Subject: servomotor with built-in drive for our belt axes

Hello,

We build small sorting and packing machines. Each has up to a dozen belt axes, and wiring separate motors to a cabinet full of drives costs us more than the axes do. We want a servomotor that carries its own drive and its own cable connectors. We need 3,000 a year.

It runs from 48 V DC and gives 1.0 N m continuously at 3,000 rpm, 2.5 N m peak. It stands in air of 40 °C, on an aluminium plate of 250 x 250 x 6 mm. The belt pulls 225 N across the middle of the shaft, and up to 43 N acts along it. Bearings should last 20,000 hours at full speed. The axes are level and need no holding brake, and our supply takes braking energy back. The controller needs at least 100,000 position steps a turn.

The mounting is fixed: 60 mm flange, pilot 50 h7, four 4.5 mm holes on a 70 mm circle, bolted from the motor's side. The shaft is 14 h6, 30 mm long, with an M5 centre thread. The body may reach 120 mm behind the mounting face and nothing may stand more than 65 mm above the shaft axis. Motors sit side by side at 70 mm pitch. Keep each under 1.4 kg.

One M15 hybrid cable (two power, four signal, four bus contacts; 60 V, 20 A) brings power, real-time Ethernet and two-channel torque-off, and a second carries them on to the next motor. Our fitters must be able to choose which way the cables leave without opening the motor. A status light must show on all four sides.

The body gets hosed, so IP65. The shaft side faces a dry frame: IP21 will do, with room for a lip seal as an option.

We aim at €450 a motor. Our motor works will build it: tooling must pay back within two years, and final assembly is by hand at a bench.

Regards,
Head of machine development

The designer's answer:

**What fixes the size**

The flange, pilot, holes and shaft end are given. What remains is 120 mm of depth, 65 mm above the axis and a 70 mm pitch, for a 314 W motor (1.0 N m x 314 rad/s) and its drive.

I look first at where the drive goes. Its boards and their parts make a stack about 30 mm thick. On top of the motor, whose side is 31 mm from the axis, that already reaches 61 mm before a lid or connector. On the side it breaks the pitch. Behind the motor it costs only length, so three 48 mm square boards stand across the axis there. The body ends 109 mm behind the mounting face. The connector stands on the drive's roof, and its top is 56.4 mm above the axis.

**One newton metre in 25 mm of iron**

The stator is 55 mm outside, 33 mm in the bore and 25 mm long. Rated torque asks for a shear of 1.0 / (π/2 x 0.033² x 0.025) = 23 kPa in the air gap, and the peak 58 kPa. That calls for neodymium magnets: ten arcs, 3 mm thick, under a 0.2 mm stainless sleeve, with a 0.4 mm gap.

I compare eight and ten poles on twelve slots. Eight have a winding factor of 0.866 against 0.933, which costs 16% more copper loss for the same torque, and they cog more coarsely. I take ten.

A one-piece stator would need a winding needle to pass 0.98 mm wire through a 2.4 mm slot mouth, and a free lane beside each coil. Instead I stamp single teeth, wind each in the open and close twelve of them to a ring. Nineteen turns then fill 54% of the slot with copper (27 of 50 mm²). At the 40% I would expect from a needle, the copper loss would rise by a third.

A phase is four coils in series: 76 turns of about 73 mm, 5.6 m, 0.185 Ω hot. I estimate 0.125 N m/A, so rated torque takes about 8.2 A rms with friction and iron loss, and 3 x 0.185 x 8.2² = 37 W is lost in the copper. At peak torque and full speed I estimate 26 V a phase of the 27.7 V that 48 V allows. Two more turns a coil would pass that limit.

**Shaft and bearings**

The belt acts 24.5 mm ahead of the front bearing's middle, and the bearings are 52 mm apart. The front one carries 225 x 76.5 / 52 = 331 N, the rear one 106 N. A slim 61902 of about 4.4 kN would last (4.4 / 0.331)³ million turns, or 13,000 hours. A 6002 of 5.85 kN gives 31,000 hours on radial load alone and over 25,000 with the axial load and preload added. It is the fixed bearing, held by a shoulder and circlip outside and a shoulder and snap ring inside, so a knock on the shaft can't shift it. A 6001 floats at the rear against a 40 N wave washer.

The shaft is C45, turned and ground. Bending reaches 17 MPa in the relief under the front bearing's rear edge, or 51 MPa with a notch factor of 3, and C45 endures about 250 MPa in rotating bending; the interfaces set its diameters, not its strength.

The angle comes from a 6 mm magnet on the shaft's rear end, 1.1 mm from an 18-bit chip on the first board. An optical disc would read finer, but needs cleanliness and length.

**A body that mounts, seals and sheds heat**

The price and the two-year payback settle how the body is made. Over 6,000 motors, a die of perhaps €25,000 costs about €4 a piece, while half an hour of milling from solid costs several times that. Flange, rear shield, drive frame and cover are therefore die-cast in A380 and machined only at seats, joints and holes. The stator housing has one section along its length, so it is a sawn 6063 extrusion with its screw holes and keyway already in it. Zinc would cast well too, but I put the four castings at roughly 0.25 kg in aluminium; zinc would add about 0.35 kg and break the mass limit.

The corners of housing and shield are cut back to give the four mounting bolts room behind the flange. Four M3 x 55 screws clamp flange, housing and shield together. They lie outside the O-rings, so their holes need no seal.

The housing is heated to 200 °C and shrunk over the stator, 0.06 to 0.09 mm tight. Aluminium outgrows steel by 0.05 mm at 100 °C, so 0.01 to 0.04 mm remains, less whatever the ring falls short of its size. The model sets the ring no limits yet; it must before release. Epoxy round the end windings bonds them to the iron, and in front to the housing too, and carries heat.

**Light on four sides**

Separate windows would need four seals. A single ring of diffusing polycarbonate between frame and cover shows on every side, to be lit by eight LEDs on the first board, which aren't in the model yet. Clamped between metal parts, warm plastic would creep and the screws would slacken. So four metal stops on the frame pass through the ring and carry the cover, while the ring floats between two O-rings with 0.15 mm of play. One stop is taller, so that the cover fits only one way.

**Boards, leads and connector**

The control board is nearest the shaft, then the bus board, then the power board. The last has its six MOSFETs facing the cover through a silicone pad squeezed to 1.9 mm. At 0.5 W each, 3 W through the 180 mm² of their tops costs about 11 K with a pad of 3 W/m K.

Three phase leads and two thermistor leads pass shield and frame through silicone grommets. The twin M15 connector is bought, with a head that swivels through 300 degrees by hand and holds by friction. Two fixed sockets would be cheaper but leave the fitter no choice of direction. Power and torque-off loop through in its head, and five leads drop through its neck to keyed plugs.

**Order of assembly**

The teeth are wound, closed to a ring, soldered to a ring board, shrunk into the housing and potted. The rotor goes into the flange with its bearings, then into the stator; the shield follows and the tie screws close the motor. Frame, boards, light band and the wired cover go on from the rear. The leads are plugged in with the cover 25 mm back and lie in a notch of the power board as it closes. Service runs in reverse: four screws free the cover, and the boards come off their posts. The potted stator is replaced with its housing.

**Check against the brief**

- Torque and speed: 1.0 and 2.5 N m at 3,000 rpm by estimate; to be tested. The peak leaves 1.7 V a phase, and the drop in your cables and the bridge has still to be worked out.
- Heat: I estimate 51 W lost, the case at 82 °C and the boards near 90 °C on the given plate. To be tested. On a poorer mount the drive turns the current down, guided by thermistors in the winding and on the power board. Safety to the touch is missed: the case is too hot, and so is the plate, which takes most of the heat. A fixed, perforated guard must keep hands off both. It has 8.6 mm above the connector within your height limit, and the heat test has to be run with it in place and with neighbours at full load. At your pitch three motors share the width of one plate: 3 x 51 W over its 1.2 W/K is 128 K, and two more cases can't make that up. Full load side by side is therefore missed until the plate is larger or cooled; what does a row stand on?
- Bearing life: met for fatigue, over 25,000 hours against 20,000. How long the grease lasts at this heat is to be tested.
- Position: met, 262,144 steps a turn against 100,000. Each motor's offset is stored at final test.
- Mounting and shaft end: met for the sizes. Pilot h7 and shaft h6 need gauging on every batch. The drive's full square stands in line with the mounting bolts, so they go in from the corner and need a ball-ended key, tilted outward by about 10 degrees.
- Depth: met, 109 mm for the body. With the sockets turned rearward the connector reaches 141 mm, and its plugs more; is that room free behind your 120 mm?
- Height: met, 56.4 mm at any swivel angle.
- Pitch: met, 62 mm wide with the cables led forward or back. Turned sideways, the sockets reach 45 mm from the axis, and the next motor's connector begins at 51 mm, so a plug has no room there.
- Mass: about 1.15 kg of the 1.4 kg by estimate; to be weighed.
- Cables: met for contacts. Ethernet and torque-off aren't shown: the model lacks their circuits, and torque-off has to be proven to IEC 61800-5-2. Direction is met in part: the fitter can choose forward or rearward at your pitch, but sideways only at the end of a row. If forward proves usable, are these two directions enough inside a row, or can the pitch grow? Led forward, a plug and its bend have 51 mm before the plane of the mounting plate; to be tried with your cable. One motor draws 365 / 48 = 7.6 A at rated power, so 20 A feeds two at full load. A fuse alone can't protect a longer chain, because a 20 A fuse carries the 3 x 7.6 = 22.8 A of three for hours. So each drive limits its continuous supply current to 20 A divided by the number of motors on its chain: 6.6 A for three, which is 87% of the rated input, and 5 A for four, which is 66%. Peaks share the contacts' 40 A in the same way, because two motors at 23 A would pass it: two get 20 A each, enough for 2.5 N m up to about 2,400 rpm, and only a motor alone on its chain has that torque at 3,000 rpm. Your controller writes the number of motors to the drives at start; until then each keeps to 1.6 A, which suits even a dozen on one chain. Against a short, the motor's manual prescribes a 20 A fuse at the supply for each chain, a slow one that lets the peaks pass. A dozen at full load need six such feeds; can your supply have them?
- Brake and braking energy: no brake and no chopper, as agreed. This relies on your supply.
- Status light: the ring shows on all four sides, but its LEDs have still to be placed; the guard must leave it in sight. With the cables led forward, the connector hides the middle 38 mm of the top strip from straight above.
- Sealing: IP65 to be tested. The shaft side is IP21, also to be tested, with a 24 mm recess for the optional seal.
- Price: not costed; quotes have to show the €450 before release. The castings, extrusion, single-tooth winding and standard bearings serve it.
- Tooling payback and volume: not costed; the same quotes must cover the dies. Once stator and rotor are built and the rotor is pressed into the flange's bearing, assembly needs only hand tools.

**Still open**

The model that follows doesn't have these yet, and they hold up the release:

- the status LEDs on the first board.
- the circuits for Ethernet and torque-off.
- the limits on the stator ring's outside diameter.
- the guard over the hot cases and plate. Its length, fixings and cable openings depend on your row of motors and the frame round it, so I need your drawing of both. Its holes must keep fingers off the metal and still let air through.

design.py (build123d, millimetres) builds the pieces and their assembly, and ends with product, the parts list, where each made piece names the folder of its shop programs. Its other words: bodies: what moves as one, the first standing still; joins: how the copies of a body hold; joints: a tree, each at 0 in the pose drawn; holds_by: the pair that keeps a setting, or hand, or load; stops: copies that meet at the end of a range; cables: drawn only; order: each copy with the way it comes from, and how far; show: about six seconds of the product at work; stands: false if it is held, hung or bolted down; mounted: what a wall, door or bench holds; in_place: wound, tied or threaded where it sits; carries: the load of its use; yearly: how many are made in a year; spec: the ratings, loads, sizes and flows of such a product; drives: what moves each axis; tools: tool points with their payload; tolerances: datums, sizes and fits that matter, by piece. Part 1 of 3:

FILE: design.py
"""Brushless servomotor, frame 60, with its drive built in: 48 V, 1.0 N m at 3,000 rpm, 2.5 N m peak.

Pieces are drawn with Z along the shaft, pointing to the rear, and Y up. A "station" is a distance behind the mounting face.
"""

import functools
import math

from build123d import *


# ---------------------------------------------------------------- body
SIDE = 60  # square, over the corners
BULGE = 1  # each side of flange and housing swells by this
CORNER_R = 4.5
REAR_CORNER_R = 3.2  # shield, frame, band and cover
AXIS_HEIGHT = SIDE / 2 + BULGE
RELIEF_AT = 20.2  # walls of the corner reliefs, from the axis
RELIEF_R = 4.8
RELIEF_EDGE_R = 1.6
STOCK = 0.5  # on the machined faces of the castings
LEAD_IN = 0.4
SPIGOT_PLAY = 0.03  # off the spigots' diameters
SPIGOT_LIMITS = [0, 0.025]  # of the two in the housing, which line the bearings up
CORD = 1  # of the housing O-rings
SEAL_DEPTH = 0.75  # of every gland: squeezes the cord by 25%
SEAL_STEP = 1.3  # width of the glands in the housing's ends
SEAL_GROOVE = 1.5  # width of the one behind the shield
TIE_AT = (17, 27.5)  # one of four tie screws
TIE_LENGTH = 55  # reaches into the rear shield
CORED_AT = (-16.6, 26.4)  # one of four holes that keep the castings' corners from freezing last
CORED_D = 4.2
DOWEL_AT = (-12.4, 27.7)  # clocks flange, housing, shield and frame
DOWEL_D = 2
DOWEL_LENGTH = 6
DOWEL_SEAT = (1.8, 4.2, 3.5)  # drill, its depth, reamed depth
DOWEL_SLIP_D = 2.1
DOWEL_SLIP_DEPTH = 3.5
M3_CLEAR = 3.4
M25_CLEAR = 2.7

# ---------------------------------------------------------------- flange, from the mounting face
FLANGE_T = 9
FLANGE_DRAFT = 2
PILOT_D = 50
PILOT_H = 2.7
PILOT_LEAD = 1
PILOT_LEAD_ANGLE = 30
PILOT_GROOVE_W = 1
PILOT_GROOVE_DEPTH = 0.3
MOUNT_CIRCLE = 70
MOUNT_HOLE_D = 4.5
POCKET_R = (15.2, 22)
POCKET_RIB = 7.5
POCKET_CORNER_R = 2.2
POCKET_FLOOR = 1.5
POCKET_DRAFT = 7
TIE_POCKET_D = 6.6
TIE_POCKET_DEPTH = 4
TIE_POCKET_MOUTH_R = 1.5
RECESS_D = 24  # seat of the optional 15 x 24 lip seal
RECESS_FLOOR = 3.5
THROAT_D = 19
FRONT_BEARING = (15, 32, 9)  # 6002: bore, outside, width
FRONT_BEARING_AT = 5
FRONT_BORE = FRONT_BEARING[1] - 0.02  # N7: aluminium lets go as it warms
SHOULDER_D = 28  # touches the outer ring only
SHOULDER_RELIEF = 0.5
CIRCLIP_AT = FRONT_BEARING_AT + FRONT_BEARING[2]
CIRCLIP_GROOVE_D = 33.7  # DIN 472, 32 x 1.2
CIRCLIP_GROOVE_W = 1.3
FRONT_HUB_R = 18.8
FRONT_HUB_END = 16.5
FRONT_WEB = 4.5  # floor of the room round the hub
FRONT_SPIGOT_H = 3.3
FRONT_SPIGOT_BORE_R = 25.2
RIB_T = 2.4

# ---------------------------------------------------------------- stator housing
HOUSING_LENGTH = 41
HOUSING_BORE = 55  # takes the stator and both spigots
HOUSING_LEAD = (0.3, 0.5)  # guides the stator in: width, length
LEDGE_D = 52.4  # the stator stops on this ledge
LEDGE_START = 3.7
KEYWAY = (2.1, 27.2)  # in the ledge, as extruded; clocks the stator: width, radius of its floor
HOUSING_TIE_HOLE = 3.6

# ---------------------------------------------------------------- rear shield, from its front joint
SHIELD_AT = FLANGE_T + HOUSING_LENGTH
SHIELD_LENGTH = 18
RUNOUT = (7.3, 12.2)  # the corner reliefs and the bulge run out between these
RUNOUT_SHIFT = 7.6
SHIELD_SPIGOT_H = 3
SHIELD_ROOM_R = 26.1
SHIELD_WEB = 15
REAR_HUB_R = 16.5
REAR_HUB_START = 7
REAR_BEARING = (12, 28, 8)  # 6001
REAR_BEARING_AT = 7.5
REAR_BORE = REAR_BEARING[1] + 0.02  # G6: this bearing floats
REAR_BORE_LIMITS = [-0.013, 0]
WAVE_WASHER = (21, 27.6, 0.3)  # bore, outside, thickness
WAVE_HEIGHT = 1.4  # 2.6 when free: 40 N of preload
SHIM = (20, 28, 0.2)  # DIN 988; keeps the wave washer off the aluminium
REAR_THROAT_D = 20
FRAME_PILOT_D = 32
FRAME_PILOT_H = 2
SHIELD_SEAL_R = 27
TIE_THREAD = 10.5
FRAME_SCREWS = [(x, y) for x in (-20, 20) for y in (-8, 8)]
FRAME_SCREW_BOSS = (5.6, 10.5)  # width, start
PHASE_Y = -19.5  # the three phase leads end here, in their plug
PHASE_PITCH = 3.5
PHASE_LEAD_D = 2
LEAD_SLOT = (14, 6)  # below for the phases, above for the thermistor
LEAD_SLOT_AT = 20.6
GROMMET_LIP = (0.8, 1)  # width, thickness
GROMMET_FIT = 0.2  # over the slots' mouths
GROMMET_SLIT = 1  # lets it go over the leads

# ---------------------------------------------------------------- drive frame, light band and cover, all from the frame's front joint
DRIVE_AT = SHIELD_AT + SHIELD_LENGTH
DRIVE_LENGTH = 41
FRAME_FLOOR = 2.5
BAND_FRONT = (7.2, 8.8)  # edge at the corners, and in the middle of each side
BAND_REAR = (8.8, 11.2)
BAND_WAVE = (12, 20)  # the edges swing over between these distances from the middle
BAND_PLAY = 0.15  # to frame and cover: it floats between its O-rings, and no screw loads it
FRAME_EDGE = tuple(z - BAND_PLAY for z in BAND_FRONT)
COVER_EDGE = tuple(z + BAND_PLAY for z in BAND_REAR)
STOP_D = 4.7  # four bosses of the frame reach through the band, and the cover is screwed down on them
STOP_BORE = 3.2
STOP_PLAY = 0.3
KEY_STOP_H = 2  # the first is this much taller and enters the cover, which so seats one way only
TONGUE = (6, 12.4)  # lands of frame and cover; the band's inner ring lies between them and locates both
TONGUE_HALF = 28.4
ROOM_HALF = 25.6  # room for the boards
ROOM_STRAIGHT = 14  # half the straight part of each side of room and tongue
TONGUE_PLAY = 0.1
BAND_SEAL_STEP = 1.4
COVER_SCREW_PITCH = 53
COVER_SCREW_SEAT = 23
COVER_SCREW_POCKET_D = 6.2
COLLAR_END = (25.6, 19.3)  # at the corners, and in the middle of each side
COLLAR_WAVE = (12.5, 20.5)
COLLAR_DRAFT = 2
COLLAR_BEVEL = 0.8
DOME_FRONT = (59.2, 19.3)  # side, corner radius
DOME_REAR = (56.4, 15.6)
DOME_EDGE = 0.8
DISH = (54.2, 48.4, 1)  # shallow field in the rear face: side at its rim, side at its floor, depth
DISH_TAB = (15, 8.5, 19.8)  # left standing under the connector: half widths at the rim and at the tip, height of the tip
COVER_FLOOR = 38.2
HEAT_LAND = (28, 19)  # machined land that the thermal pad bears on
PAD_TOP = 37  # seat of the connector, above the axis
PAD_SIDE = 25.7
PAD_CREST = (2, 0.4)  # flat in the middle of each side, and how far the side falls from there to the corners
PAD_CORNER_R = 2.5
PAD_OPENING_D = 20  # H11
PAD_SCREW_PITCH = 19.8  # M2.5
PAD_THREAD = 6
SWIVEL_FROM_REAR = 12.9
PAD_AT = DRIVE_LENGTH - SWIVEL_FROM_REAR

# ---------------------------------------------------------------- stator: 12 single teeth of 19 turns, closed to a ring after winding
SLOTS = 12
STATOR_D = HOUSING_BORE
SHRINK_FIT = 0.09  # 0.04 of it is left at 100 C
STATOR_BORE = 33
SHEET_T = 0.5
SHEETS = 50
STACK = SHEETS * SHEET_T
STACK_AT = 21.5
TOOTH_W = 4.4
SLOT_TOP = 17.25  # measured along a tooth
SLOT_BOTTOM = 24.6
SLOT_MOUTH = 2.4
TOOTH_CORNER_R = 0.3
YOKE_TONGUE = (26.5, 1.2, 0.35)  # locates a tooth in its neighbour's groove: radius, width, height
PEG_AT = 25.2  # locates an insulator; in the yoke, where the flux has divided, the hole costs under 1% of the torque
PEG_D = 1
PEG_LENGTH = 1.5
LINER_T = 0.125
LINER_BEND_R = 0.2
LINER_LIP = 1.1  # on the tooth's shoe
LINER_FLAP_END = 18  # the flap parts the coil from the next one, in to this radius
INNER_CHEEK = (17.4, -0.8, TOOTH_W, 3)  # stands back from the bore, and is low enough to need no draft: face toward the coil, wall, width, height
OUTER_CHEEK = (24.5, 1.2, 5, 8.5)
STATOR_KEY = (2, 27, 2.5)  # on one front insulator: width, radius of its back, length of its tapered tip
COPPER_D = 0.95
WIRE_D = 0.98  # over the enamel, grade 1
WIRE_PITCH = 1.01  # of the thickest wire that the grade allows
LAYER_TURNS = (7, 6, 5, 1)  # each layer lies in the grooves of the one below
LAYER_R = [TOOTH_W / 2 + LINER_T + WIRE_PITCH * (0.5 + layer * math.sqrt(3) / 2) for layer in range(len(LAYER_TURNS))]
PLACES = [[SLOT_BOTTOM - LINER_T - WIRE_PITCH * (k + 0.5 + layer % 2 / 2) for k in range(turns)] for layer, turns in enumerate(LAYER_TURNS)]  # from the yoke inward
CROSSOVERS = {(0, 0): 0, (0, 1): 0.9, (1, 1): 1.1, (1, 2): 2.1, (2, 2): 1.3, (2, 3): 2.1}  # from layer to layer: how far the wire stands off the rear end
COIL_LEAD = 10.9
LEAD_BOW = (3.1, 2, 30)  # the first lead bows round the second layer: height, radius, angle
COIL_START = (PLACES[0][-1], LAYER_R[0])
COIL_END = (PLACES[-1][-1], -LAYER_R[-1])
POTTING_BORE = 33.3
POTTING_FRONT = (4.5, 8.6)  # beside the flange's hub, and outside it
POTTING_REAR_D = 51.2

# ---------------------------------------------------------------- rotor: 10 poles
POLES = 10
AIR_GAP = 0.4
SLEEVE_D = STATOR_BORE - 2 * AIR_GAP
SLEEVE_T = 0.2
SLEEVE_LENGTH = 28
GLUE = 0.05
MAGNET_ANGLE = 31
CORE_D = 25.6
CORE_NOSE = (0.9, 0.6)  # between the magnets: width, height
CORE_BORE = 19
CORE_BORE_LIMITS = [-0.03, 0.025]  # tight on the knurl from a new punch to a worn one
PLATE_T = 2.5
PLATE_BORE = 17.5  # each plate comes from its own end of the shaft, and never meets the knurl
PLATE_D = SLEEVE_D - 2 * (SLEEVE_T + GLUE)

# ---------------------------------------------------------------- shaft, from the mounting face
SHAFT_D = 14  # h6
SHAFT_OUT = 30
SHAFT_CHAMFER = 0.5
CENTRE_HOLE = (8.5, 5.3, 4, 12.5, 17)  # DIN 332 DS M5: mouth, throat, their depth, thread depth, drilled depth
CENTRE_THREAD = (5, 0.8)
BEARING_FIT = 0.01  # k5
CORE_FIT = 0.05  # over the knurl, whose crests are ground to size
CORE_LEAD = (0.3, 0.8)  # width, length
PLATE_FIT = 0.04  # which brass bears without yielding
SNAP_RING = (14.4, 1.75, 1.2)  # SW 15, before the front bearing; takes a knock on the shaft's end: groove, width, thickness
SNAP_GROOVE_AT = FRONT_BEARING_AT - CIRCLIP_GROOVE_W
REAR_SHOULDER_D = 15
GRIND_RELIEF = (1.3, 0.2)  # width, depth
CORE_SEAT = (STACK_AT - PLATE_T, STACK_AT + STACK + PLATE_T)
REAR_SEAT_AT = SHIELD_AT + REAR_BEARING_AT
SHAFT_END = 66.5
STEM_D = 5  # of the magnet holder
STEM_PLAY = 0.03  # for retaining compound; a press fit would swell the bearing's seat
STEM_LENGTH = 6
STEM_HOLE_DEPTH = 7
HOLDER_D = 9
HOLDER_H = 5.5
ENCODER_MAGNET = (6, 2.5)

# ---------------------------------------------------------------- boards
BOARD_T = 1.6
BOARD_SIDE = 48
BOARD_CORNER_R = 11
BOARD_NOTCH = (15, -16, 1.5)  # for the phase plug: width, height of its top, corner radius
SENSOR_NOTCH = (6, 20.5, 1.5)  # in the control board, for the thermistor's leads
LEAD_NOTCH = (12, 18, 1.5)  # in the power board: the connector's leads lie in it while the cover slides on
POSTS = [(x, y) for x in (-17, 17) for y in (-17, 17)]
POST_LENGTHS = (7, 17)
POST_BOSS = (6, 6.2)  # on the frame: diameter, height
CONTROL_AT = DRIVE_AT + POST_BOSS[1]
BUS_AT = CONTROL_AT + BOARD_T + POST_LENGTHS[0]
POWER_AT = BUS_AT + BOARD_T + POST_LENGTHS[1]
RING_AT = STACK_AT + STACK + OUTER_CHEEK[3]
RING_D = (50.8, 33.6)
COIL_HOLE_D = 1.2
PHASE_HOLE_D = 1.6
PHASE_PADS = [(k * PHASE_PITCH, -LEAD_SLOT_AT) for k in (-1, 0, 1)]
THERMISTOR_R = 21
THERMISTOR_TURN = -180 / SLOTS  # from the top: it lies between two coils
THERMISTOR_D = 1.6
THERMISTOR_DROP = 1.4  # of its middle under the ring board
THERMISTOR_LEG_PITCH = 1.6
FINE_HOLE_D = 0.6
MEZZANINE_AT = (-18.5, 0)
MEZZANINE = (13, 1.27)  # pins in each of two rows, pitch
MEZZANINE_SOCKET_H = 4.4
MOSFET = (5, 6, 1)
MOSFET_COLUMNS = (-8.5, 0, 8.5)
MOSFET_ROWS = (2, -6)  # high side, low side
HEAT_Y = sum(MOSFET_ROWS) / 2
THERMAL_PAD = (24, 16, 2.5)
THERMAL_PAD_SQUEEZE = 0.6  # posts, boards and pad stray by 0.4 together
THERMAL_PAD_CORNER_R = 1.5
HEAT_LAND_AT = POWER_AT + BOARD_T + MOSFET[2] + THERMAL_PAD[2] - THERMAL_PAD_SQUEEZE - DRIVE_AT
SIGNAL_SOCKET = (17, 5.4, 4.7)  # one plug for bus in, torque-off and bus out, so that none can be swapped
SIGNAL_SOCKET_AT = (0, 13.3)
SIGNAL_GROUPS = 5.5  # pitch of these three in it
SENSOR_SOCKET = (4, 5.4, 4.7)
SENSOR_SOCKET_AT = (0, 14)
SUPPLY_Y = 11.7
SUPPLY_PITCH = 5
SUPPLY_HEADER = (10.4, 6.5, 5.2)
PHASE_HEADER = (11.6, 5, 7)
PIN_D = 1.4

# ---------------------------------------------------------------- twin connector, from its seat: Z up, Y to the rear
BASE_H = 5
BASE_EAR_H = 3
NECK_D = 23
NECK_TOP = 8
JOURNAL_D = 17.4
WIRE_WAY_D = 15
BASE_SPIGOT = (19.9, 2)
BASE_SEAL = (21, 1.2)  # O-ring: bore, cord
SWIVEL_RANGE = (-200, 100)
STOP_LUG = 20  # degrees wide
SOCKET_PITCH = 19.2
SOCKET_H = 47.2 - PAD_TOP
HEAD_H = 56.4 - PAD_TOP
HEAD_W = 38
BARREL_R = (HEAD_W - SOCKET_PITCH) / 2
SOCKET_FACE = -45
BARREL_FACE = -33.7
HEAD_WAIST = -8.7  # the head narrows from here
HEAD_VALLEY = 15
HOOD_SEAM = 0.2
LATCH = (13.2, 5.4, 8.5)  # holds the hood: distance from the middle, length, height
SOCKET_D = 16.4
SOCKET_BORE = 14.4
SOCKET_LENGTH = 19
SOCKET_RELIEF = (10.6, 3.5, 0.15)  # on each sleeve's lower half: length, end radius, depth
INSERT_FACE = 2
INSERT_FLOOR = 9
POWER_CONTACTS = [(x, -0.9) for x in (3.3, -3.3)]  # pin 2, plus, and pin 1, ground: left and right on the input's mating face
SUPPLY_CROSSING = (31, 1.5)  # of their leads: height above the axis, and how far each swings aside
SAFETY_CONTACTS = [(0, -2.2), (0, -5), (-2.3, -4.4), (2.3, -4.4)]
BUS_CONTACTS = [(x, y) for x in (-1.1, 1.1) for y in (2.9, 5.1)]
CONTACT_D = (2, 0.8, 0.6)  # power, safety, bus

ON = (Align.CENTER, Align.CENTER, Align.MIN)
UNDER = (Align.CENTER, Align.CENTER, Align.MAX)


# ================================================================ sketches
def level(z):
    return Plane.XY.offset(z)


def slope(degrees):
    return math.tan(math.radians(degrees))


def turned(point, degrees):
    return tuple(Vector(point).rotate(Axis.Z, degrees))[:2]


def around(point, count):
    """The point, repeated evenly about the axis."""
    return [turned(point, 360 / count * k) for k in range(count)]


TIE_SCREWS, CORED_HOLES = around(TIE_AT, 4), around(CORED_AT, 4)
MOUNT_HOLES = around(Vector(MOUNT_CIRCLE / 2, 0).rotate(Axis.Z, 45), 4)
COVER_SCREWS = around((COVER_SCREW_PITCH / 2, COVER_SCREW_PITCH / 2), 4)
PAD_SCREWS = around((PAD_SCREW_PITCH / 2, PAD_SCREW_PITCH / 2), 4)


def outline(points, plane=Plane.XZ):
    """A closed outline through (u, v) or (u, v, corner radius). On XZ it is a half section, to be revolved."""
    with BuildSketch(plane) as sketch:
        with BuildLine():
            Polyline([p[:2] for p in points], close=True)
        make_face()
        for u, v, radius in (p for p in points if len(p) == 3):
            fillet(sketch.vertices().sort_by_distance((u, v, 0))[0], radius)
    return sketch.sketch


def square(side, radius, z):
    with BuildSketch(level(z)) as sketch:
        RectangleRounded(side, side, radius)
    return sketch.sketch


def room_square(half, z):
    """An outline parallel to the room for the boards."""
    return square(2 * half, half - ROOM_STRAIGHT, z)


def bulged_square(z, less=0):
    half = SIDE / 2 - less
    corners, middles = around((half, half), 4), around((0, half + BULGE), 4)
    with BuildSketch(level(z)) as sketch:
        with BuildLine():
            for k in range(4):
                ThreePointArc(corners[k], middles[k], corners[(k + 1) % 4])
        make_face()
        fillet(sketch.vertices(), CORNER_R - less)
    return sketch.sketch


def crested_square(side, plane):
    """The outline of the connector's pad and base."""
    half, (flat, fall) = side / 2, PAD_CREST
    quarters = zip(around((half, -flat / 2), 4), around((half, flat / 2), 4), around((half - fall, half - fall), 4))
    return outline([point for start, end, corner in quarters for point in (start, end, (*corner, PAD_CORNER_R))], plane)


def relief(z, shift=0):
    """The corner relief that gives room to a mounting bolt; its edges roll over into the sides."""
    wall, lip, far = RELIEF_AT + shift, SIDE / 2 + 0.3 + shift, SIDE
    return outline([(wall, wall, RELIEF_R), (lip, wall, RELIEF_EDGE_R), (lip + 2, wall - 6), (far, wall - 6), (far, far),
                    (wall - 6, far), (wall - 6, lip + 2), (wall, lip, RELIEF_EDGE_R)], level(z))


def wave(plane, heights, between, to):
    """All from an edge that swings between two heights (at the corners, in the middle) to the level `to`, seen from the side."""
    (corner, middle), (inner, outer) = heights, between
    with BuildSketch(plane) as sketch:
        with BuildLine():
            for s in (-1, 1):
                halfway = (s * (inner + outer) / 2, (corner + middle) / 2)
                TangentArc((s * inner, middle), halfway, tangent=(s, 0))
                TangentArc((s * outer, corner), halfway, tangent=(-s, 0))
                Polyline((s * outer, corner), (s * SIDE, corner), (s * SIDE, to))
            Line((-inner, middle), (inner, middle))
            Line((-SIDE, to), (SIDE, to))
        make_face()
    return sketch.sketch


def waved_block(heights, between, to):
    """The same edge on all four sides of the body."""
    with BuildPart() as block:
        for plane in (Plane.XZ, Plane.YZ):
            extrude(wave(plane, heights, between, to), amount=SIDE, both=True)
    return block.part


def drilled(d, depth):
    """Half section of a hole from z = 0 down, with the drill's point."""
    return outline([(0, 0), (d / 2, 0), (d / 2, -depth), (0, -depth - d / 2 * slope(20))])


def blind_hole(d, depth, wider=None):
    """A drilled hole from z = 0 down; wider: diameter and depth to which it is tapped or reamed."""
    with BuildPart() as hole:
        revolve(drilled(d, depth))
        if wider:
            Cylinder(wider[0] / 2, wider[1], align=UNDER)
    return hole.part


def dowel_seat():
    drill, depth, reamed = DOWEL_SEAT
    return blind_hole(drill, depth, (DOWEL_D, reamed))


def from_front(z, *points):
    """Places for holes that go in toward the rear."""
    return [Location((x, y, z), (180, 0, 0)) for x, y in points]


def from_rear(z, *points):
    return [Location((x, y, z)) for x, y in points]


def core_pins(places, d, z0, z1, draft=2):
    """Pins of a die, d across at their root z0."""
    with BuildPart() as pins:
        with Locations((from_front if z1 < z0 else from_rear)(z0, *places)):
            Cone(d / 2, d / 2 - abs(z1 - z0) * slope(draft), abs(z1 - z0), align=ON)
    return pins.part


def lead_slots(z0, z1):
    """Cores of the two slots that the motor's leads pass, narrowing from z0 to z1."""
    with BuildPart() as cores:
        with BuildSketch(level(z0)):
            with GridLocations(0, 2 * LEAD_SLOT_AT, 1, 2):
                RectangleRounded(*LEAD_SLOT, 2)
        extrude(amount=z1 - z0, taper=3)
    return cores.part


# ================================================================ flange
PILOT_LEAD_R = PILOT_D / 2 - PILOT_LEAD * slope(PILOT_LEAD_ANGLE)
FRONT_SPIGOT_R = (HOUSING_BORE - SPIGOT_PLAY) / 2
FRONT_SPIGOT_END = FLANGE_T + FRONT_SPIGOT_H
# Turned faces, as (radius, z) in the order of the cut
FLANGE_FRONT = [(PILOT_LEAD_R, -PILOT_H), (PILOT_D / 2, PILOT_LEAD - PILOT_H), (PILOT_D / 2, 0)]
FLANGE_RECESS = [(RECESS_D / 2 + LEAD_IN, -PILOT_H), (RECESS_D / 2, LEAD_IN - PILOT_H), (RECESS_D / 2, RECESS_FLOOR)]
FLANGE_SPIGOT = [(FRONT_SPIGOT_R - 0.3, FRONT_SPIGOT_END), (FRONT_SPIGOT_R, FRONT_SPIGOT_END - 0.3), (FRONT_SPIGOT_R, FLANGE_T)]
FLANGE_BORE = [(FRONT_BORE / 2 + LEAD_IN, FRONT_HUB_END), (FRONT_BORE / 2, FRONT_HUB_END - LEAD_IN), (FRONT_BORE / 2, FRONT_BEARING_AT),
               (SHOULDER_D / 2, FRONT_BEARING_AT), (SHOULDER_D / 2, FRONT_BEARING_AT - SHOULDER_RELIEF), (THROAT_D / 2, FRONT_BEARING_AT - SHOULDER_RELIEF),
               (THROAT_D / 2, RECESS_FLOOR - 1)]


def flange_rear_core():
    """What the moving die half forms: the bearing's bore, the ribbed room round the hub, and the cored holes."""
    top = FRONT_HUB_END + 2
    with BuildPart() as core:
        revolve(outline([(FRONT_HUB_R + 0.4, FRONT_WEB, 1.2), (FRONT_SPIGOT_BORE_R - 0.5, FRONT_WEB, 1.2), (FRONT_SPIGOT_BORE_R + 0.4, top), (FRONT_HUB_R - 0.3, top)]))
        with BuildSketch(level(FRONT_WEB - 1)):
            with PolarLocations(FRONT_HUB_R + 3, 4, 45):
                Rectangle(10, RIB_T + 0.6)
        extrude(amount=FLANGE_T - FRONT_WEB + 1, taper=3, mode=Mode.SUBTRACT)
        bore_r, throat_r, floor = FRONT_BEARING[1] / 2 - STOCK, THROAT_D / 2 - STOCK, FRONT_BEARING_AT + STOCK / 2
        revolve(outline([(0, RECESS_FLOOR - STOCK), (throat_r - 0.1, RECESS_FLOOR - STOCK), (throat_r + 0.1, floor - SHOULDER_RELIEF), (SHOULDER_D / 2 - 1, floor - SHOULDER_RELIEF),
                         (SHOULDER_D / 2 - STOCK, floor), (bore_r - 0.3, floor, 0.8), (bore_r + 0.3, top), (0, top)]))
        joint = FLANGE_T + STOCK
        add([core_pins(MOUNT_HOLES, MOUNT_HOLE_D - 0.4, joint, -STOCK), core_pins(TIE_SCREWS, M3_CLEAR - 0.4, joint, TIE_POCKET_DEPTH), core_pins(CORED_HOLES, CORED_D, joint, POCKET_FLOOR, 3)])
    return core.part


def tie_pocket_section(z):
    """The pocket for a tie screw's head; its edges roll over into the bulged side."""
    draft = z * slope(3)
    mouth = (TIE_AT[0], SIDE / 2 + BULGE / 2 + draft)
    with BuildSketch(level(z)) as section:
        SlotCenterPoint((TIE_AT[0], TIE_AT[1] + 2), TIE_AT, TIE_POCKET_D + 0.3 - 2 * draft)
        with Locations(Location(mouth, -2)):
            Rectangle(2 * TIE_POCKET_D, TIE_POCKET_D, align=(Align.CENTER, Align.MIN))
        fillet(section.vertices().sort_by_distance(mouth)[:2], TIE_POCKET_MOUTH_R)
    return section.sketch


@functools.cache
def flange_casting():
    with BuildPart() as pocket:
        with BuildSketch(level(-PILOT_H - 1)) as sector:
            grow = slope(POCKET_DRAFT)
            Circle(POCKET_R[1] + grow)
            Circle(POCKET_R[0] - grow, mode=Mode.SUBTRACT)
            with Locations((0, (POCKET_RIB / 2 - grow) * math.sqrt(2))):
                Rectangle(PILOT_D, PILOT_D, rotation=45, align=Align.MIN, mode=Mode.INTERSECT)
            fillet(sector.vertices(), POCKET_CORNER_R)
        extrude(amount=PILOT_H + 1 + POCKET_FLOOR, taper=POCKET_DRAFT)
        fillet(pocket.faces().sort_by(Axis.Z)[-1].edges(), 0.8)
    with BuildPart() as tie_pocket:
        loft([tie_pocket_section(-1), tie_pocket_section(TIE_POCKET_DEPTH)], ruled=True)
    with BuildPart() as casting:
        loft([bulged_square(FLANGE_T + STOCK), bulged_square(-STOCK, (FLANGE_T + 2 * STOCK) * slope(FLANGE_DRAFT))], ruled=True)
        pilot_r, spigot_r = PILOT_D / 2 + STOCK, FRONT_SPIGOT_R + STOCK
        revolve(outline([(0, -PILOT_H - STOCK), (pilot_r - 0.1, -PILOT_H - STOCK), (pilot_r + 0.1, 0), (spigot_r + 0.1, FLANGE_T), (spigot_r - 0.1, FRONT_SPIGOT_END + STOCK),
                         (FRONT_HUB_R + 2, FRONT_SPIGOT_END + STOCK), (FRONT_HUB_R + 2, FRONT_HUB_END + STOCK), (0, FRONT_HUB_END + STOCK)]))
        add(flange_rear_core(), mode=Mode.SUBTRACT)
        recess_r = RECESS_D / 2 - STOCK
        revolve(outline([(0, -PILOT_H - 1), (recess_r + 0.2, -PILOT_H - 1), (recess_r - 0.2, RECESS_FLOOR - STOCK, 0.8), (0, RECESS_FLOOR - STOCK)]), mode=Mode.SUBTRACT)
        with PolarLocations(0, 4):
            add([pocket.part, tie_pocket.part], mode=Mode.SUBTRACT)
    return casting.part


@functools.cache
def make_flange():
    with BuildPart() as flange:
        add(flange_casting())
        revolve(outline([(0, -9), (0, RECESS_FLOOR), *FLANGE_RECESS[::-1], *FLANGE_FRONT, (SIDE, 0), (SIDE, -9)]), mode=Mode.SUBTRACT)
        revolve(outline([(0, 30), (0, RECESS_FLOOR - 1), *FLANGE_BORE[::-1], (FRONT_HUB_R + 2, FRONT_HUB_END), (FRONT_HUB_R + 2, FRONT_SPIGOT_END), *FLANGE_SPIGOT,
                         (SIDE, FLANGE_T), (SIDE, 30)]), mode=Mode.SUBTRACT)
        with Locations((0, 0, CIRCLIP_AT)):
            Cylinder(CIRCLIP_GROOVE_D / 2, CIRCLIP_GROOVE_W, align=ON, mode=Mode.SUBTRACT)
        with BuildSketch():  # keeps the machine's edge out of the pilot's root
            Circle(PILOT_D / 2 + PILOT_GROOVE_W)
            Circle(PILOT_D / 2, mode=Mode.SUBTRACT)
        extrude(amount=PILOT_GROOVE_DEPTH, mode=Mode.SUBTRACT)
        with Locations(from_rear(FLANGE_T, *MOUNT_HOLES)):
            Hole(MOUNT_HOLE_D / 2)
        with Locations(from_rear(FLANGE_T, *TIE_SCREWS)):
            Hole(M3_CLEAR / 2)
        with Locations(from_rear(FLANGE_T, DOWEL_AT)):
            add(blind_hole(DOWEL_SLIP_D, DOWEL_SLIP_DEPTH), mode=Mode.SUBTRACT)
    return flange.part


# ================================================================ stator housing
STACK_SHOULDER = STACK_AT - FLANGE_T
HOUSING_R, REAR_GLAND_AT = HOUSING_BORE / 2, HOUSING_LENGTH - SEAL_DEPTH
HOUSING_REAR_BORE = [(HOUSING_R + SEAL_STEP, HOUSING_LENGTH), (HOUSING_R + SEAL_STEP, REAR_GLAND_AT), (HOUSING_R + HOUSING_LEAD[0], REAR_GLAND_AT),
                     (HOUSING_R, REAR_GLAND_AT - HOUSING_LEAD[1]), (HOUSING_R, STACK_SHOULDER), (LEDGE_D / 2, STACK_SHOULDER), (LEDGE_D / 2, 0)]
HOUSING_FRONT_BORE = [(HOUSING_R + SEAL_STEP, 0), (HOUSING_R + SEAL_STEP, SEAL_DEPTH), (HOUSING_R, SEAL_DEPTH), (HOUSING_R, LEDGE_START)]


def housing_section():
    """The extruded profile."""
    with BuildSketch() as section:
        add(bulged_square(0))
        with PolarLocations(0, 4):
            add(relief(0), mode=Mode.SUBTRACT)
        Circle(LEDGE_D / 2 - STOCK, mode=Mode.SUBTRACT)
        Rectangle(KEYWAY[1], KEYWAY[0], align=(Align.MIN, Align.CENTER), mode=Mode.SUBTRACT)
        fillet(section.vertices().sort_by_distance((LEDGE_D / 2, 0, 0))[:4], 0.4)
        with Locations(TIE_SCREWS):
            Circle(HOUSING_TIE_HOLE / 2, mode=Mode.SUBTRACT)
    return section.sketch


@functools.cache
def make_stator_housing():
    with BuildPart() as housing:
        extrude(housing_section(), amount=HOUSING_LENGTH)
        revolve(outline([(0, HOUSING_LENGTH), *HOUSING_REAR_BORE, (0, 0)]), mode=Mode.SUBTRACT)
        revolve(outline([(0, 0), *HOUSING_FRONT_BORE, (0, LEDGE_START)]), mode=Mode.SUBTRACT)
        with Locations(from_front(0, DOWEL_AT) + from_rear(HOUSING_LENGTH, DOWEL_AT)):
            add(dowel_seat(), mode=Mode.SUBTRACT)
    return housing.part


# ================================================================ rear shield
REAR_SPIGOT_R = (STATOR_D - SPIGOT_PLAY) / 2
WAVE_SEAT = REAR_BEARING_AT + REAR_BEARING[2] + WAVE_HEIGHT + SHIM[2]
SHIELD_END = SHIELD_LENGTH + FRAME_PILOT_H
FRAME_PILOT_R = (FRAME_PILOT_D - SPIGOT_PLAY) / 2
SHIELD_SPIGOT = [(REAR_SPIGOT_R - 0.3, -SHIELD_SPIGOT_H), (REAR_SPIGOT_R, 0.3 - SHIELD_SPIGOT_H), (REAR_SPIGOT_R, 0)]
SHIELD_BORE = [(REAR_BORE / 2 + LEAD_IN, REAR_HUB_START), (REAR_BORE / 2, REAR_HUB_START + LEAD_IN), (REAR_BORE / 2, WAVE_SEAT),
               (REAR_THROAT_D / 2, WAVE_SEAT), (REAR_THROAT_D / 2, SHIELD_END + 1)]
SHIELD_PILOT = [(FRAME_PILOT_R - LEAD_IN, SHIELD_END), (FRAME_PILOT_R, SHIELD_END - LEAD_IN), (FRAME_PILOT_R, SHIELD_LENGTH)]
TIE_DRILLED = TIE_THREAD + 1.5


def shield_reliefs():
    with BuildPart() as scoop:
        loft([relief(-STOCK, -0.05), relief(RUNOUT[0], 0.15), relief(RUNOUT[1], RUNOUT_SHIFT)], ruled=True)
    with BuildPart() as scoops:
        with PolarLocations(0, 4):
            add(scoop.part)
    return scoops.part


def shield_front_core():
    """The room for the ring board, the bearing's bore, the lead slots and the cored holes."""
    mouth = -SHIELD_SPIGOT_H - 1
    bore_r, throat_r, seat = REAR_BEARING[1] / 2 - STOCK, REAR_THROAT_D / 2 - STOCK, WAVE_SEAT - STOCK
    with BuildPart() as boss:
        width, start = FRAME_SCREW_BOSS
        with BuildSketch(level(SHIELD_WEB + 0.5)):
            Rectangle(12, width + 0.5)
        extrude(amount=start - SHIELD_WEB - 0.5, taper=3)
    with BuildPart() as core:
        revolve(outline([(0, mouth), (SHIELD_ROOM_R + 0.1, mouth), (SHIELD_ROOM_R - 0.5, SHIELD_WEB, 1.2), (REAR_HUB_R + 0.4, SHIELD_WEB, 1.2), (REAR_HUB_R, REAR_HUB_START - STOCK),
                         (bore_r + 0.25, REAR_HUB_START - STOCK), (bore_r - 0.25, seat, 0.8), (throat_r + 0.1, seat), (throat_r - 0.1, SHIELD_END + STOCK), (0, SHIELD_END + STOCK)]))
        with Locations([Location((x, y, 0), math.degrees(math.atan2(y, x))) for x, y in FRAME_SCREWS]):
            add(boss.part, mode=Mode.SUBTRACT)
        add(lead_slots(SHIELD_WEB - 0.5, SHIELD_LENGTH + STOCK))
        add([core_pins(TIE_SCREWS, 2.7, -STOCK, RUNOUT[0]), core_pins(CORED_HOLES, CORED_D, -STOCK, TIE_THREAD, 3)])
    return core.part


def shield_rear_core():
    """Pockets behind the corner reliefs, outside the frame's O-ring"""
    wall, inner = SIDE / 2 - 2, SHIELD_SEAL_R + 1.8
    with BuildPart() as pocket:
        with BuildSketch(level(SHIELD_LENGTH + STOCK)) as corner:
            with Locations((wall, wall)):
                Rectangle(wall - TIE_AT[0] + 1, wall - TIE_AT[0] + 1, align=Align.MAX)
            Circle(inner, mode=Mode.SUBTRACT)
            fillet(corner.vertices(), 1.2)
        extrude(amount=RUNOUT[1] + 1.8 - SHIELD_LENGTH - STOCK, taper=3)
        fillet(pocket.faces().sort_by(Axis.Z)[0].edges(), 0.8)
    with BuildPart() as core:
        with PolarLocations(0, 4):
            add(pocket.part)
    return core.part


@functools.cache
def shield_casting():
    with BuildPart() as casting:
        loft([bulged_square(-STOCK), bulged_square(RUNOUT[0], 0.15), square(SIDE + 0.1, REAR_CORNER_R, RUNOUT[1]), square(SIDE - 0.15, REAR_CORNER_R, SHIELD_LENGTH + STOCK)], ruled=True)
        add(shield_reliefs(), mode=Mode.SUBTRACT)
        spigot_r, pilot_r = REAR_SPIGOT_R + STOCK, FRAME_PILOT_R + STOCK
        revolve(outline([(0, -SHIELD_SPIGOT_H - STOCK), (spigot_r - 0.1, -SHIELD_SPIGOT_H - STOCK), (spigot_r + 0.1, 0), (pilot_r + 0.1, SHIELD_LENGTH),
                         (pilot_r - 0.1, SHIELD_END + STOCK), (0, SHIELD_END + STOCK)]))
        add([shield_front_core(), shield_rear_core()], mode=Mode.SUBTRACT)
    return casting.part


@functools.cache
def make_rear_shield():
    with BuildPart() as shield:
        add(shield_casting())
        revolve(outline([(0, -9), (0, SHIELD_END + 1), *SHIELD_BORE[::-1], (REAR_HUB_R + 1, REAR_HUB_START), (REAR_HUB_R + 1, -SHIELD_SPIGOT_H), *SHIELD_SPIGOT, (SIDE, 0), (SIDE, -9)]),
                mode=Mode.SUBTRACT)
        revolve(outline([(0, 30), (0, SHIELD_END), *SHIELD_PILOT, (SIDE, SHIELD_LENGTH), (SIDE, 30)]), mode=Mode.SUBTRACT)
        with BuildSketch(level(SHIELD_LENGTH)):
            Circle(SHIELD_SEAL_R + SEAL_GROOVE / 2)
            Circle(SHIELD_SEAL_R - SEAL_GROOVE / 2, mode=Mode.SUBTRACT)
        extrude(amount=-SEAL_DEPTH, mode=Mode.SUBTRACT)
        with Locations(from_front(0, *TIE_SCREWS)):
            add(blind_hole(2.5, TIE_DRILLED, (3, TIE_THREAD)), mode=Mode.SUBTRACT)
        with Locations(from_rear(SHIELD_LENGTH, *FRAME_SCREWS)):
            Hole(3 / 2, SHIELD_LENGTH - REAR_HUB_START)
        with Locations(from_front(0, DOWEL_AT)):
            add(blind_hole(DOWEL_SLIP_D, DOWEL_SLIP_DEPTH), mode=Mode.SUBTRACT)
        with Locations(from_rear(SHIELD_LENGTH, DOWEL_AT)):
            add(dowel_seat(), mode=Mode.SUBTRACT)
    return shield.part


# ================================================================ drive frame
LIP_HALF = TONGUE_HALF + TONGUE_PLAY
LAND_STOCK = 0.3
STOP_TOPS = [COVER_EDGE[0] + KEY_STOP_H] + 3 * [COVER_EDGE[0]]


@functools.cache
def frame_casting():
    with BuildPart() as casting:
        extrude(square(SIDE, REAR_CORNER_R, -STOCK), amount=BAND_FRONT[1] + STOCK + 1, taper=1)
        add(waved_block(FRAME_EDGE, BAND_WAVE, -9), mode=Mode.INTERSECT)
        add([core_pins([place], STOP_D, FRAME_EDGE[0], top + LAND_STOCK, 1.5) for place, top in zip(COVER_SCREWS, STOP_TOPS)])
        extrude(room_square(LIP_HALF - 0.1, BAND_FRONT[1] + 1), amount=TONGUE[0] + LAND_STOCK - BAND_FRONT[1] - 1, taper=3, mode=Mode.SUBTRACT)
        with BuildPart(mode=Mode.SUBTRACT) as room:
            extrude(room_square(ROOM_HALF + 0.1, TONGUE[0] + 1), amount=FRAME_FLOOR - TONGUE[0] - 1, taper=3)
            fillet(room.faces().sort_by(Axis.Z)[0].edges(), 0.8)
        with BuildSketch(level(FRAME_FLOOR - 0.5)):
            with Locations(POSTS):
                Circle(POST_BOSS[0] / 2 + 0.25)
        extrude(amount=POST_BOSS[1] + LAND_STOCK - FRAME_FLOOR + 0.5, taper=3)
        with BuildSketch(level(FRAME_FLOOR - 0.5)):  # ribs from the bosses to the corners
            with PolarLocations(math.hypot(*POSTS[0]) + 4.5, 4, 45):
                Rectangle(7, RIB_T + 0.3)
        extrude(amount=3, taper=3)
        with Locations((0, 0, -STOCK)):
            Cone(FRAME_PILOT_D / 2 - STOCK - 0.1, FRAME_PILOT_D / 2 - STOCK + 0.1, FRAME_FLOOR + STOCK, align=ON, mode=Mode.SUBTRACT)
        add(lead_slots(FRAME_FLOOR, -STOCK), mode=Mode.SUBTRACT)
    return casting.part


@functools.cache
def make_drive_frame():
    with BuildPart() as frame:
        add(frame_casting())
        split(bisect_by=Plane.XY)
        with BuildSketch(level(TONGUE[0])):  # land for the light band
            add(room_square(LIP_HALF, 0))
            add(room_square(LIP_HALF - 4, 0), mode=Mode.SUBTRACT)
        extrude(amount=9, mode=Mode.SUBTRACT)
        extrude(room_square(ROOM_HALF, POST_BOSS[1]), amount=9, mode=Mode.SUBTRACT)
        revolve(outline([(0, 0), (FRAME_PILOT_D / 2 + LEAD_IN, 0), (FRAME_PILOT_D / 2, LEAD_IN), (FRAME_PILOT_D / 2, FRAME_FLOOR), (0, FRAME_FLOOR)]), mode=Mode.SUBTRACT)
        with Locations(FRAME_SCREWS):
            Hole(M3_CLEAR / 2)
        for place, top in zip(COVER_SCREWS, STOP_TOPS):
            with Locations(from_rear(top, place)):
                Cylinder(STOP_D, 1, align=ON, mode=Mode.SUBTRACT)
                Hole(3 / 2)
                add(blind_hole(STOP_BORE, top - FRAME_EDGE[0]), mode=Mode.SUBTRACT)
        with Locations(POSTS):
            Hole(2.5 / 2)
        with Locations(from_front(0, DOWEL_AT)):
            add(blind_hole(DOWEL_SLIP_D, DOWEL_SLIP_DEPTH), mode=Mode.SUBTRACT)
    return frame.part


GROMMET_LENGTH = FRAME_FLOOR + SHIELD_LENGTH - SHIELD_WEB


def make_lead_grommet():
    """Takes leads through frame and shield, whose slots narrow toward the joint and squeeze it."""
    length, width = LEAD_SLOT
    with BuildPart() as grommet:
        with BuildSketch():
            RectangleRounded(length + GROMMET_FIT, width + GROMMET_FIT, 2)
        extrude(amount=-GROMMET_LENGTH)
        chamfer(grommet.faces().sort_by(Axis.Z)[0].edges(), LEAD_IN)
        with BuildSketch():
            RectangleRounded(length + 2 * GROMMET_LIP[0], width + 2 * GROMMET_LIP[0], 2 + GROMMET_LIP[0])
        extrude(amount=GROMMET_LIP[1])
        with GridLocations(PHASE_PITCH, 0, 3, 1):
            Hole(PHASE_LEAD_D / 2 + 0.05)
            Box(GROMMET_SLIT, width, 4 * GROMMET_LENGTH, align=(Align.CENTER, Align.MAX, Align.CENTER), mode=Mode.SUBTRACT)
    return grommet.part


# ================================================================ light band
BAND_PARTING = BAND_REAR[0]


@functools.cache
def make_light_band():
    with BuildPart() as band:
        extrude(square(SIDE, REAR_CORNER_R, TONGUE[0]), amount=TONGUE[1] - TONGUE[0])
        add(waved_block(BAND_REAR, BAND_WAVE, -9), mode=Mode.INTERSECT)
        add(waved_block(BAND_FRONT, BAND_WAVE, -9), mode=Mode.SUBTRACT)
        for end, way in zip(TONGUE, (-1, 1)):
            reach = end - BAND_PARTING
            extrude(room_square(TONGUE_HALF, BAND_PARTING), amount=reach - way * SEAL_DEPTH, taper=1)
            extrude(room_square(TONGUE_HALF - BAND_SEAL_STEP, BAND_PARTING), amount=reach - way * BAND_PLAY, taper=1)  # the O-ring lies round this step
        loft([room_square(ROOM_HALF + 0.05, TONGUE[0]), room_square(ROOM_HALF, BAND_PARTING), room_square(ROOM_HALF + 0.06, TONGUE[1])], ruled=True, mode=Mode.SUBTRACT)
        with Locations(COVER_SCREWS):
            Hole((STOP_D + STOP_PLAY) / 2)
    return band.part


# ================================================================ cover
PAD_PLANE = Plane((0, PAD_TOP, PAD_AT), x_dir=(1, 0, 0), z_dir=(0, 1, 0))
PAD_DRILLED = PAD_THREAD + 1.5


def cover_core():
    """The room for the boards, with the rebate for the light band at its mouth."""
    with BuildPart() as core:
        extrude(room_square(ROOM_HALF + 0.1, TONGUE[1] - 1), amount=COVER_FLOOR - TONGUE[1] + 1, taper=1.5)
        fillet(core.faces().sort_by(Axis.Z)[-1].edges(), 1.5)
        with BuildSketch(level(COVER_FLOOR)):
            with Locations((0, HEAT_Y)):
                RectangleRounded(*HEAT_LAND, 2)
        extrude(amount=HEAT_LAND_AT - LAND_STOCK - COVER_FLOOR, taper=10, mode=Mode.SUBTRACT)
        extrude(room_square(LIP_HALF - 0.1, BAND_REAR[0] - 1), amount=TONGUE[1] - LAND_STOCK - BAND_REAR[0] + 1, taper=3)
    return core.part


def opening_core():
    """The pin on the slide, which cores the connector's opening."""
    with BuildPart() as pin:
        with BuildSketch(PAD_PLANE.offset(STOCK)):
            Circle(PAD_OPENING_D / 2 - 0.3)
        extrude(amount=ROOM_HALF - 3 - PAD_TOP - STOCK, taper=2)
    return pin.part


@functools.cache
def cover_casting():
    rim, floor, depth = DISH
    straight = DOME_REAR[0] / 2 - DOME_REAR[1]
    with BuildPart() as dish:
        loft([square(rim, rim / 2 - straight, DRIVE_LENGTH), square(floor, floor / 2 - straight, DRIVE_LENGTH - depth)])
        root, tip, y = DISH_TAB
        extrude(outline([(-root - 2.5, SIDE / 2), (-tip - 0.5, y - 0.8, 4), (tip + 0.5, y - 0.8, 4), (root + 2.5, SIDE / 2)], level(DRIVE_LENGTH - depth)),
                amount=depth, dir=(0, 0, 1), taper=35, mode=Mode.SUBTRACT)
    with BuildPart() as dome:
        loft([square(*DOME_FRONT, BAND_REAR[0]), square(*DOME_REAR, DRIVE_LENGTH)])
        chamfer(dome.faces().sort_by(Axis.Z)[-1].edges(), DOME_EDGE)
    with BuildPart() as screw_pocket:
        with BuildSketch(level(COLLAR_END[0] + 1)):
            with Locations(Location(COVER_SCREWS[0], 45)):
                SlotCenterPoint((4, 0), (0, 0), COVER_SCREW_POCKET_D + 0.3)
        extrude(amount=COVER_SCREW_SEAT - COLLAR_END[0] - 1, taper=3)
    with BuildPart() as casting:
        extrude(square(SIDE, REAR_CORNER_R, BAND_REAR[0]), amount=COLLAR_END[0] - BAND_REAR[0] + 1, taper=COLLAR_DRAFT)
        add(waved_block(COLLAR_END, COLLAR_WAVE, SIDE), mode=Mode.SUBTRACT)
        end = casting.edges().filter_by_position(Axis.Z, COLLAR_END[1] - 0.1, SIDE)
        chamfer(end.filter_by(lambda edge: max(abs(edge.center().X), abs(edge.center().Y)) > SIDE / 2 - 2), COLLAR_BEVEL)
        with PolarLocations(0, 4):
            add(screw_pocket.part, mode=Mode.SUBTRACT)
        add(dome.part)
        loft([crested_square(PAD_SIDE + 0.7, PAD_PLANE.offset(DISH[0] / 2 - PAD_TOP)), crested_square(PAD_SIDE, PAD_PLANE.offset(STOCK))], ruled=True)
        split(bisect_by=level(DRIVE_LENGTH), keep=Keep.BOTTOM)
        add(waved_block(COVER_EDGE, BAND_WAVE, -9), mode=Mode.SUBTRACT)
        add([dish.part, cover_core(), opening_core()], mode=Mode.SUBTRACT)
    return casting.part

@functools.cache
def make_cover():
    with BuildPart() as cover:
        add(cover_casting())
        extrude(room_square(LIP_HALF, 0), amount=TONGUE[1], mode=Mode.SUBTRACT)  # land for the light band
        with Locations((0, HEAT_Y, HEAT_LAND_AT)):
            Box(*HEAT_LAND, 1, align=UNDER, mode=Mode.SUBTRACT)
        with Locations(COVER_SCREWS):
            Hole(M3_CLEAR / 2)
        with Locations(from_rear(COVER_EDGE[0], COVER_SCREWS[0])):
            Cylinder((STOP_D + STOP_PLAY) / 2, KEY_STOP_H, align=ON, mode=Mode.SUBTRACT)
        split(bisect_by=PAD_PLANE, keep=Keep.BOTTOM)
        with Locations(PAD_PLANE):
            CounterSinkHole(PAD_OPENING_D / 2, PAD_OPENING_D / 2 + 0.3, PAD_TOP - ROOM_HALF + 3, 90)
            with Locations(PAD_SCREWS):
                add(blind_hole(2.05, PAD_DRILLED, (2.5, PAD_THREAD)), mode=Mode.SUBTRACT)
    return cover.part


# ================================================================ stator
HALF_SLOT = 180 / SLOTS
THERMISTOR_LEGS, SENSOR_PADS = ([turned((side * k * THERMISTOR_LEG_PITCH / 2, THERMISTOR_R), THERMISTOR_TURN) for side in (-1, 1)] for k in (1, 3))
STACK_R = (STATOR_D + SHRINK_FIT) / 2


def beside_middle(x, gap):
    """The point at x along a tooth that lies this far short of the slot's middle."""
    return x, x * slope(HALF_SLOT) - gap / math.cos(math.radians(HALF_SLOT))


def tooth_side(side):
    """One side of a tooth that lies along X, from the bore to the back. The same kink is a tongue on one side and a groove on the other."""
    tip = turned((math.sqrt(STATOR_BORE**2 - SLOT_MOUTH**2) / 2, -SLOT_MOUTH / 2), HALF_SLOT)
    slot = [tip, beside_middle(SLOT_TOP, SLOT_MOUTH / 2), (SLOT_TOP, TOOTH_W / 2), (SLOT_BOTTOM, TOOTH_W / 2), beside_middle(SLOT_BOTTOM, 0)]
    r, width, height = YOKE_TONGUE
    joint = [(r - width / 2, 0), (r, height), (r + width / 2, 0), (STACK_R, 0)]
    return [(x, side * y) for x, y in slot] + [turned(point, side * HALF_SLOT) for point in joint]


@functools.cache
def make_stator_lamination():
    """One tooth with its share of the yoke. A stack of them is wound while both its slots lie open."""
    lower, upper = tooth_side(-1), tooth_side(1)
    with BuildPart() as lamination:
        with BuildSketch() as tooth:
            with BuildLine():
                Polyline(lower)
                ThreePointArc(lower[-1], (STACK_R, 0), upper[-1])
                Polyline(upper[::-1])
                ThreePointArc(upper[0], (STATOR_BORE / 2, 0), lower[0])
            make_face()
            fillet(tooth.vertices(), TOOTH_CORNER_R)
            with Locations((PEG_AT, 0)):
                Circle(PEG_D / 2, mode=Mode.SUBTRACT)
        extrude(amount=SHEET_T)
    return lamination.part


def liner_corners(inset):
    """The liner's face, that far off its outside: lip, flank, bottom and flap."""
    top, bottom, flank = SLOT_TOP + inset, SLOT_BOTTOM - inset, TOOTH_W / 2 + inset
    bends = [(top, flank), (bottom, flank), beside_middle(bottom, inset)]
    return [(top, TOOTH_W / 2 + LINER_LIP), *[(*p, LINER_BEND_R + LINER_T - inset) for p in bends], turned((LINER_FLAP_END, -inset), HALF_SLOT)]


@functools.cache
def make_slot_liner():
    """Lines half a slot. Its flap is held open for winding, and then lies between this coil and the next."""
    with BuildPart() as liner:
        extrude(outline(liner_corners(0) + liner_corners(LINER_T)[::-1], Plane.XY), amount=STACK, dir=(0, 0, 1))
    return liner.part


@functools.cache
def make_tooth_insulator():
    """A saddle on a tooth's end, with a cheek on either side of the coil."""
    with BuildPart() as insulator:
        with BuildSketch(Plane.YZ.offset(INNER_CHEEK[0] - 0.1)):
            Circle(TOOTH_W / 2 + LINER_T)
            split(bisect_by=Plane.XZ, keep=Keep.BOTTOM)
        extrude(amount=OUTER_CHEEK[0] - INNER_CHEEK[0] + 0.3)
        for (face, wall, width, height), draft in ((INNER_CHEEK, 0), (OUTER_CHEEK, 0.6)):
            with BuildSketch():
                with Locations((face + wall / 2, 0)):
                    Rectangle(abs(wall), width)
            extrude(amount=height, taper=draft)
        with Locations((PEG_AT, 0)):
            Cylinder(PEG_D / 2 - 0.03, PEG_LENGTH, align=UNDER)
    return insulator.part


@functools.cache
def make_key_insulator():
    """The same with a fin, whose tip finds the housing's keyway before the stack reaches the ledge."""
    (width, back, tip), height = STATOR_KEY, OUTER_CHEEK[3]
    with BuildPart() as fin:
        with BuildSketch():
            with Locations((PEG_AT, 0)):
                Rectangle(back - PEG_AT, width, align=(Align.MIN, Align.CENTER))
        extrude(amount=height - tip, taper=0.5)
        extrude(fin.faces().sort_by(Axis.Z)[-1], amount=tip, taper=12)
    with BuildPart() as insulator:
        add([make_tooth_insulator(), fin.part])
    return insulator.part


def coil_turns():
    """Each turn as (place along the tooth, radius, how far its way to the next turn stands off the rear end, or None for the last)."""
    turns = [(layer, x) for layer, places in enumerate(PLACES) for x in (places if layer % 2 else places[::-1])]
    lifts = [CROSSOVERS[a[0], b[0]] for a, b in zip(turns, turns[1:])]
    return [(x, LAYER_R[layer], lift) for (layer, x), lift in zip(turns, lifts + [None])]


BOW_STEP = (LEAD_BOW[1] * (1 - math.cos(math.radians(LEAD_BOW[2]))), LEAD_BOW[1] * math.sin(math.radians(LEAD_BOW[2])))  # a quarter of the bow: across, along


@functools.cache
def make_coil():
    """Round one tooth, with both leads at the rear."""
    (x, r), (across, along) = COIL_START, BOW_STEP
    bow = [(x - (2 - abs(k)) * across, r, STACK + LEAD_BOW[0] - k * along) for k in range(-2, 3)]
    turns, top = coil_turns(), bow[-1][2]
    with BuildLine() as path:
        Line((x, r, STACK + COIL_LEAD), bow[0])
        TangentArc(bow[0], bow[1], tangent=(0, 0, -1))
        ThreePointArc(*bow[1:4])
        TangentArc(bow[4], bow[3], tangent=(0, 0, 1))
        for k, (x, r, lift) in enumerate(turns):
            Line((x, r, top), (x, r, 0))
            ThreePointArc((x, r, 0), (x, 0, -r), (x, -r, 0))
            top = STACK + (COIL_LEAD if lift is None else lift)
            Line((x, -r, 0), (x, -r, top))
            if lift is not None:
                start, end = Vector(x, -r, top), Vector(*turns[k + 1][:2], top)
                ThreePointArc(start, (start + end) / 2 + Vector(0, 0, (end - start).length / 2), end)
    with BuildPart() as coil:
        with BuildSketch(level(STACK + COIL_LEAD)):
            with Locations(COIL_START):
                Circle(WIRE_D / 2)
        sweep(path=path.wire())
    return coil.part
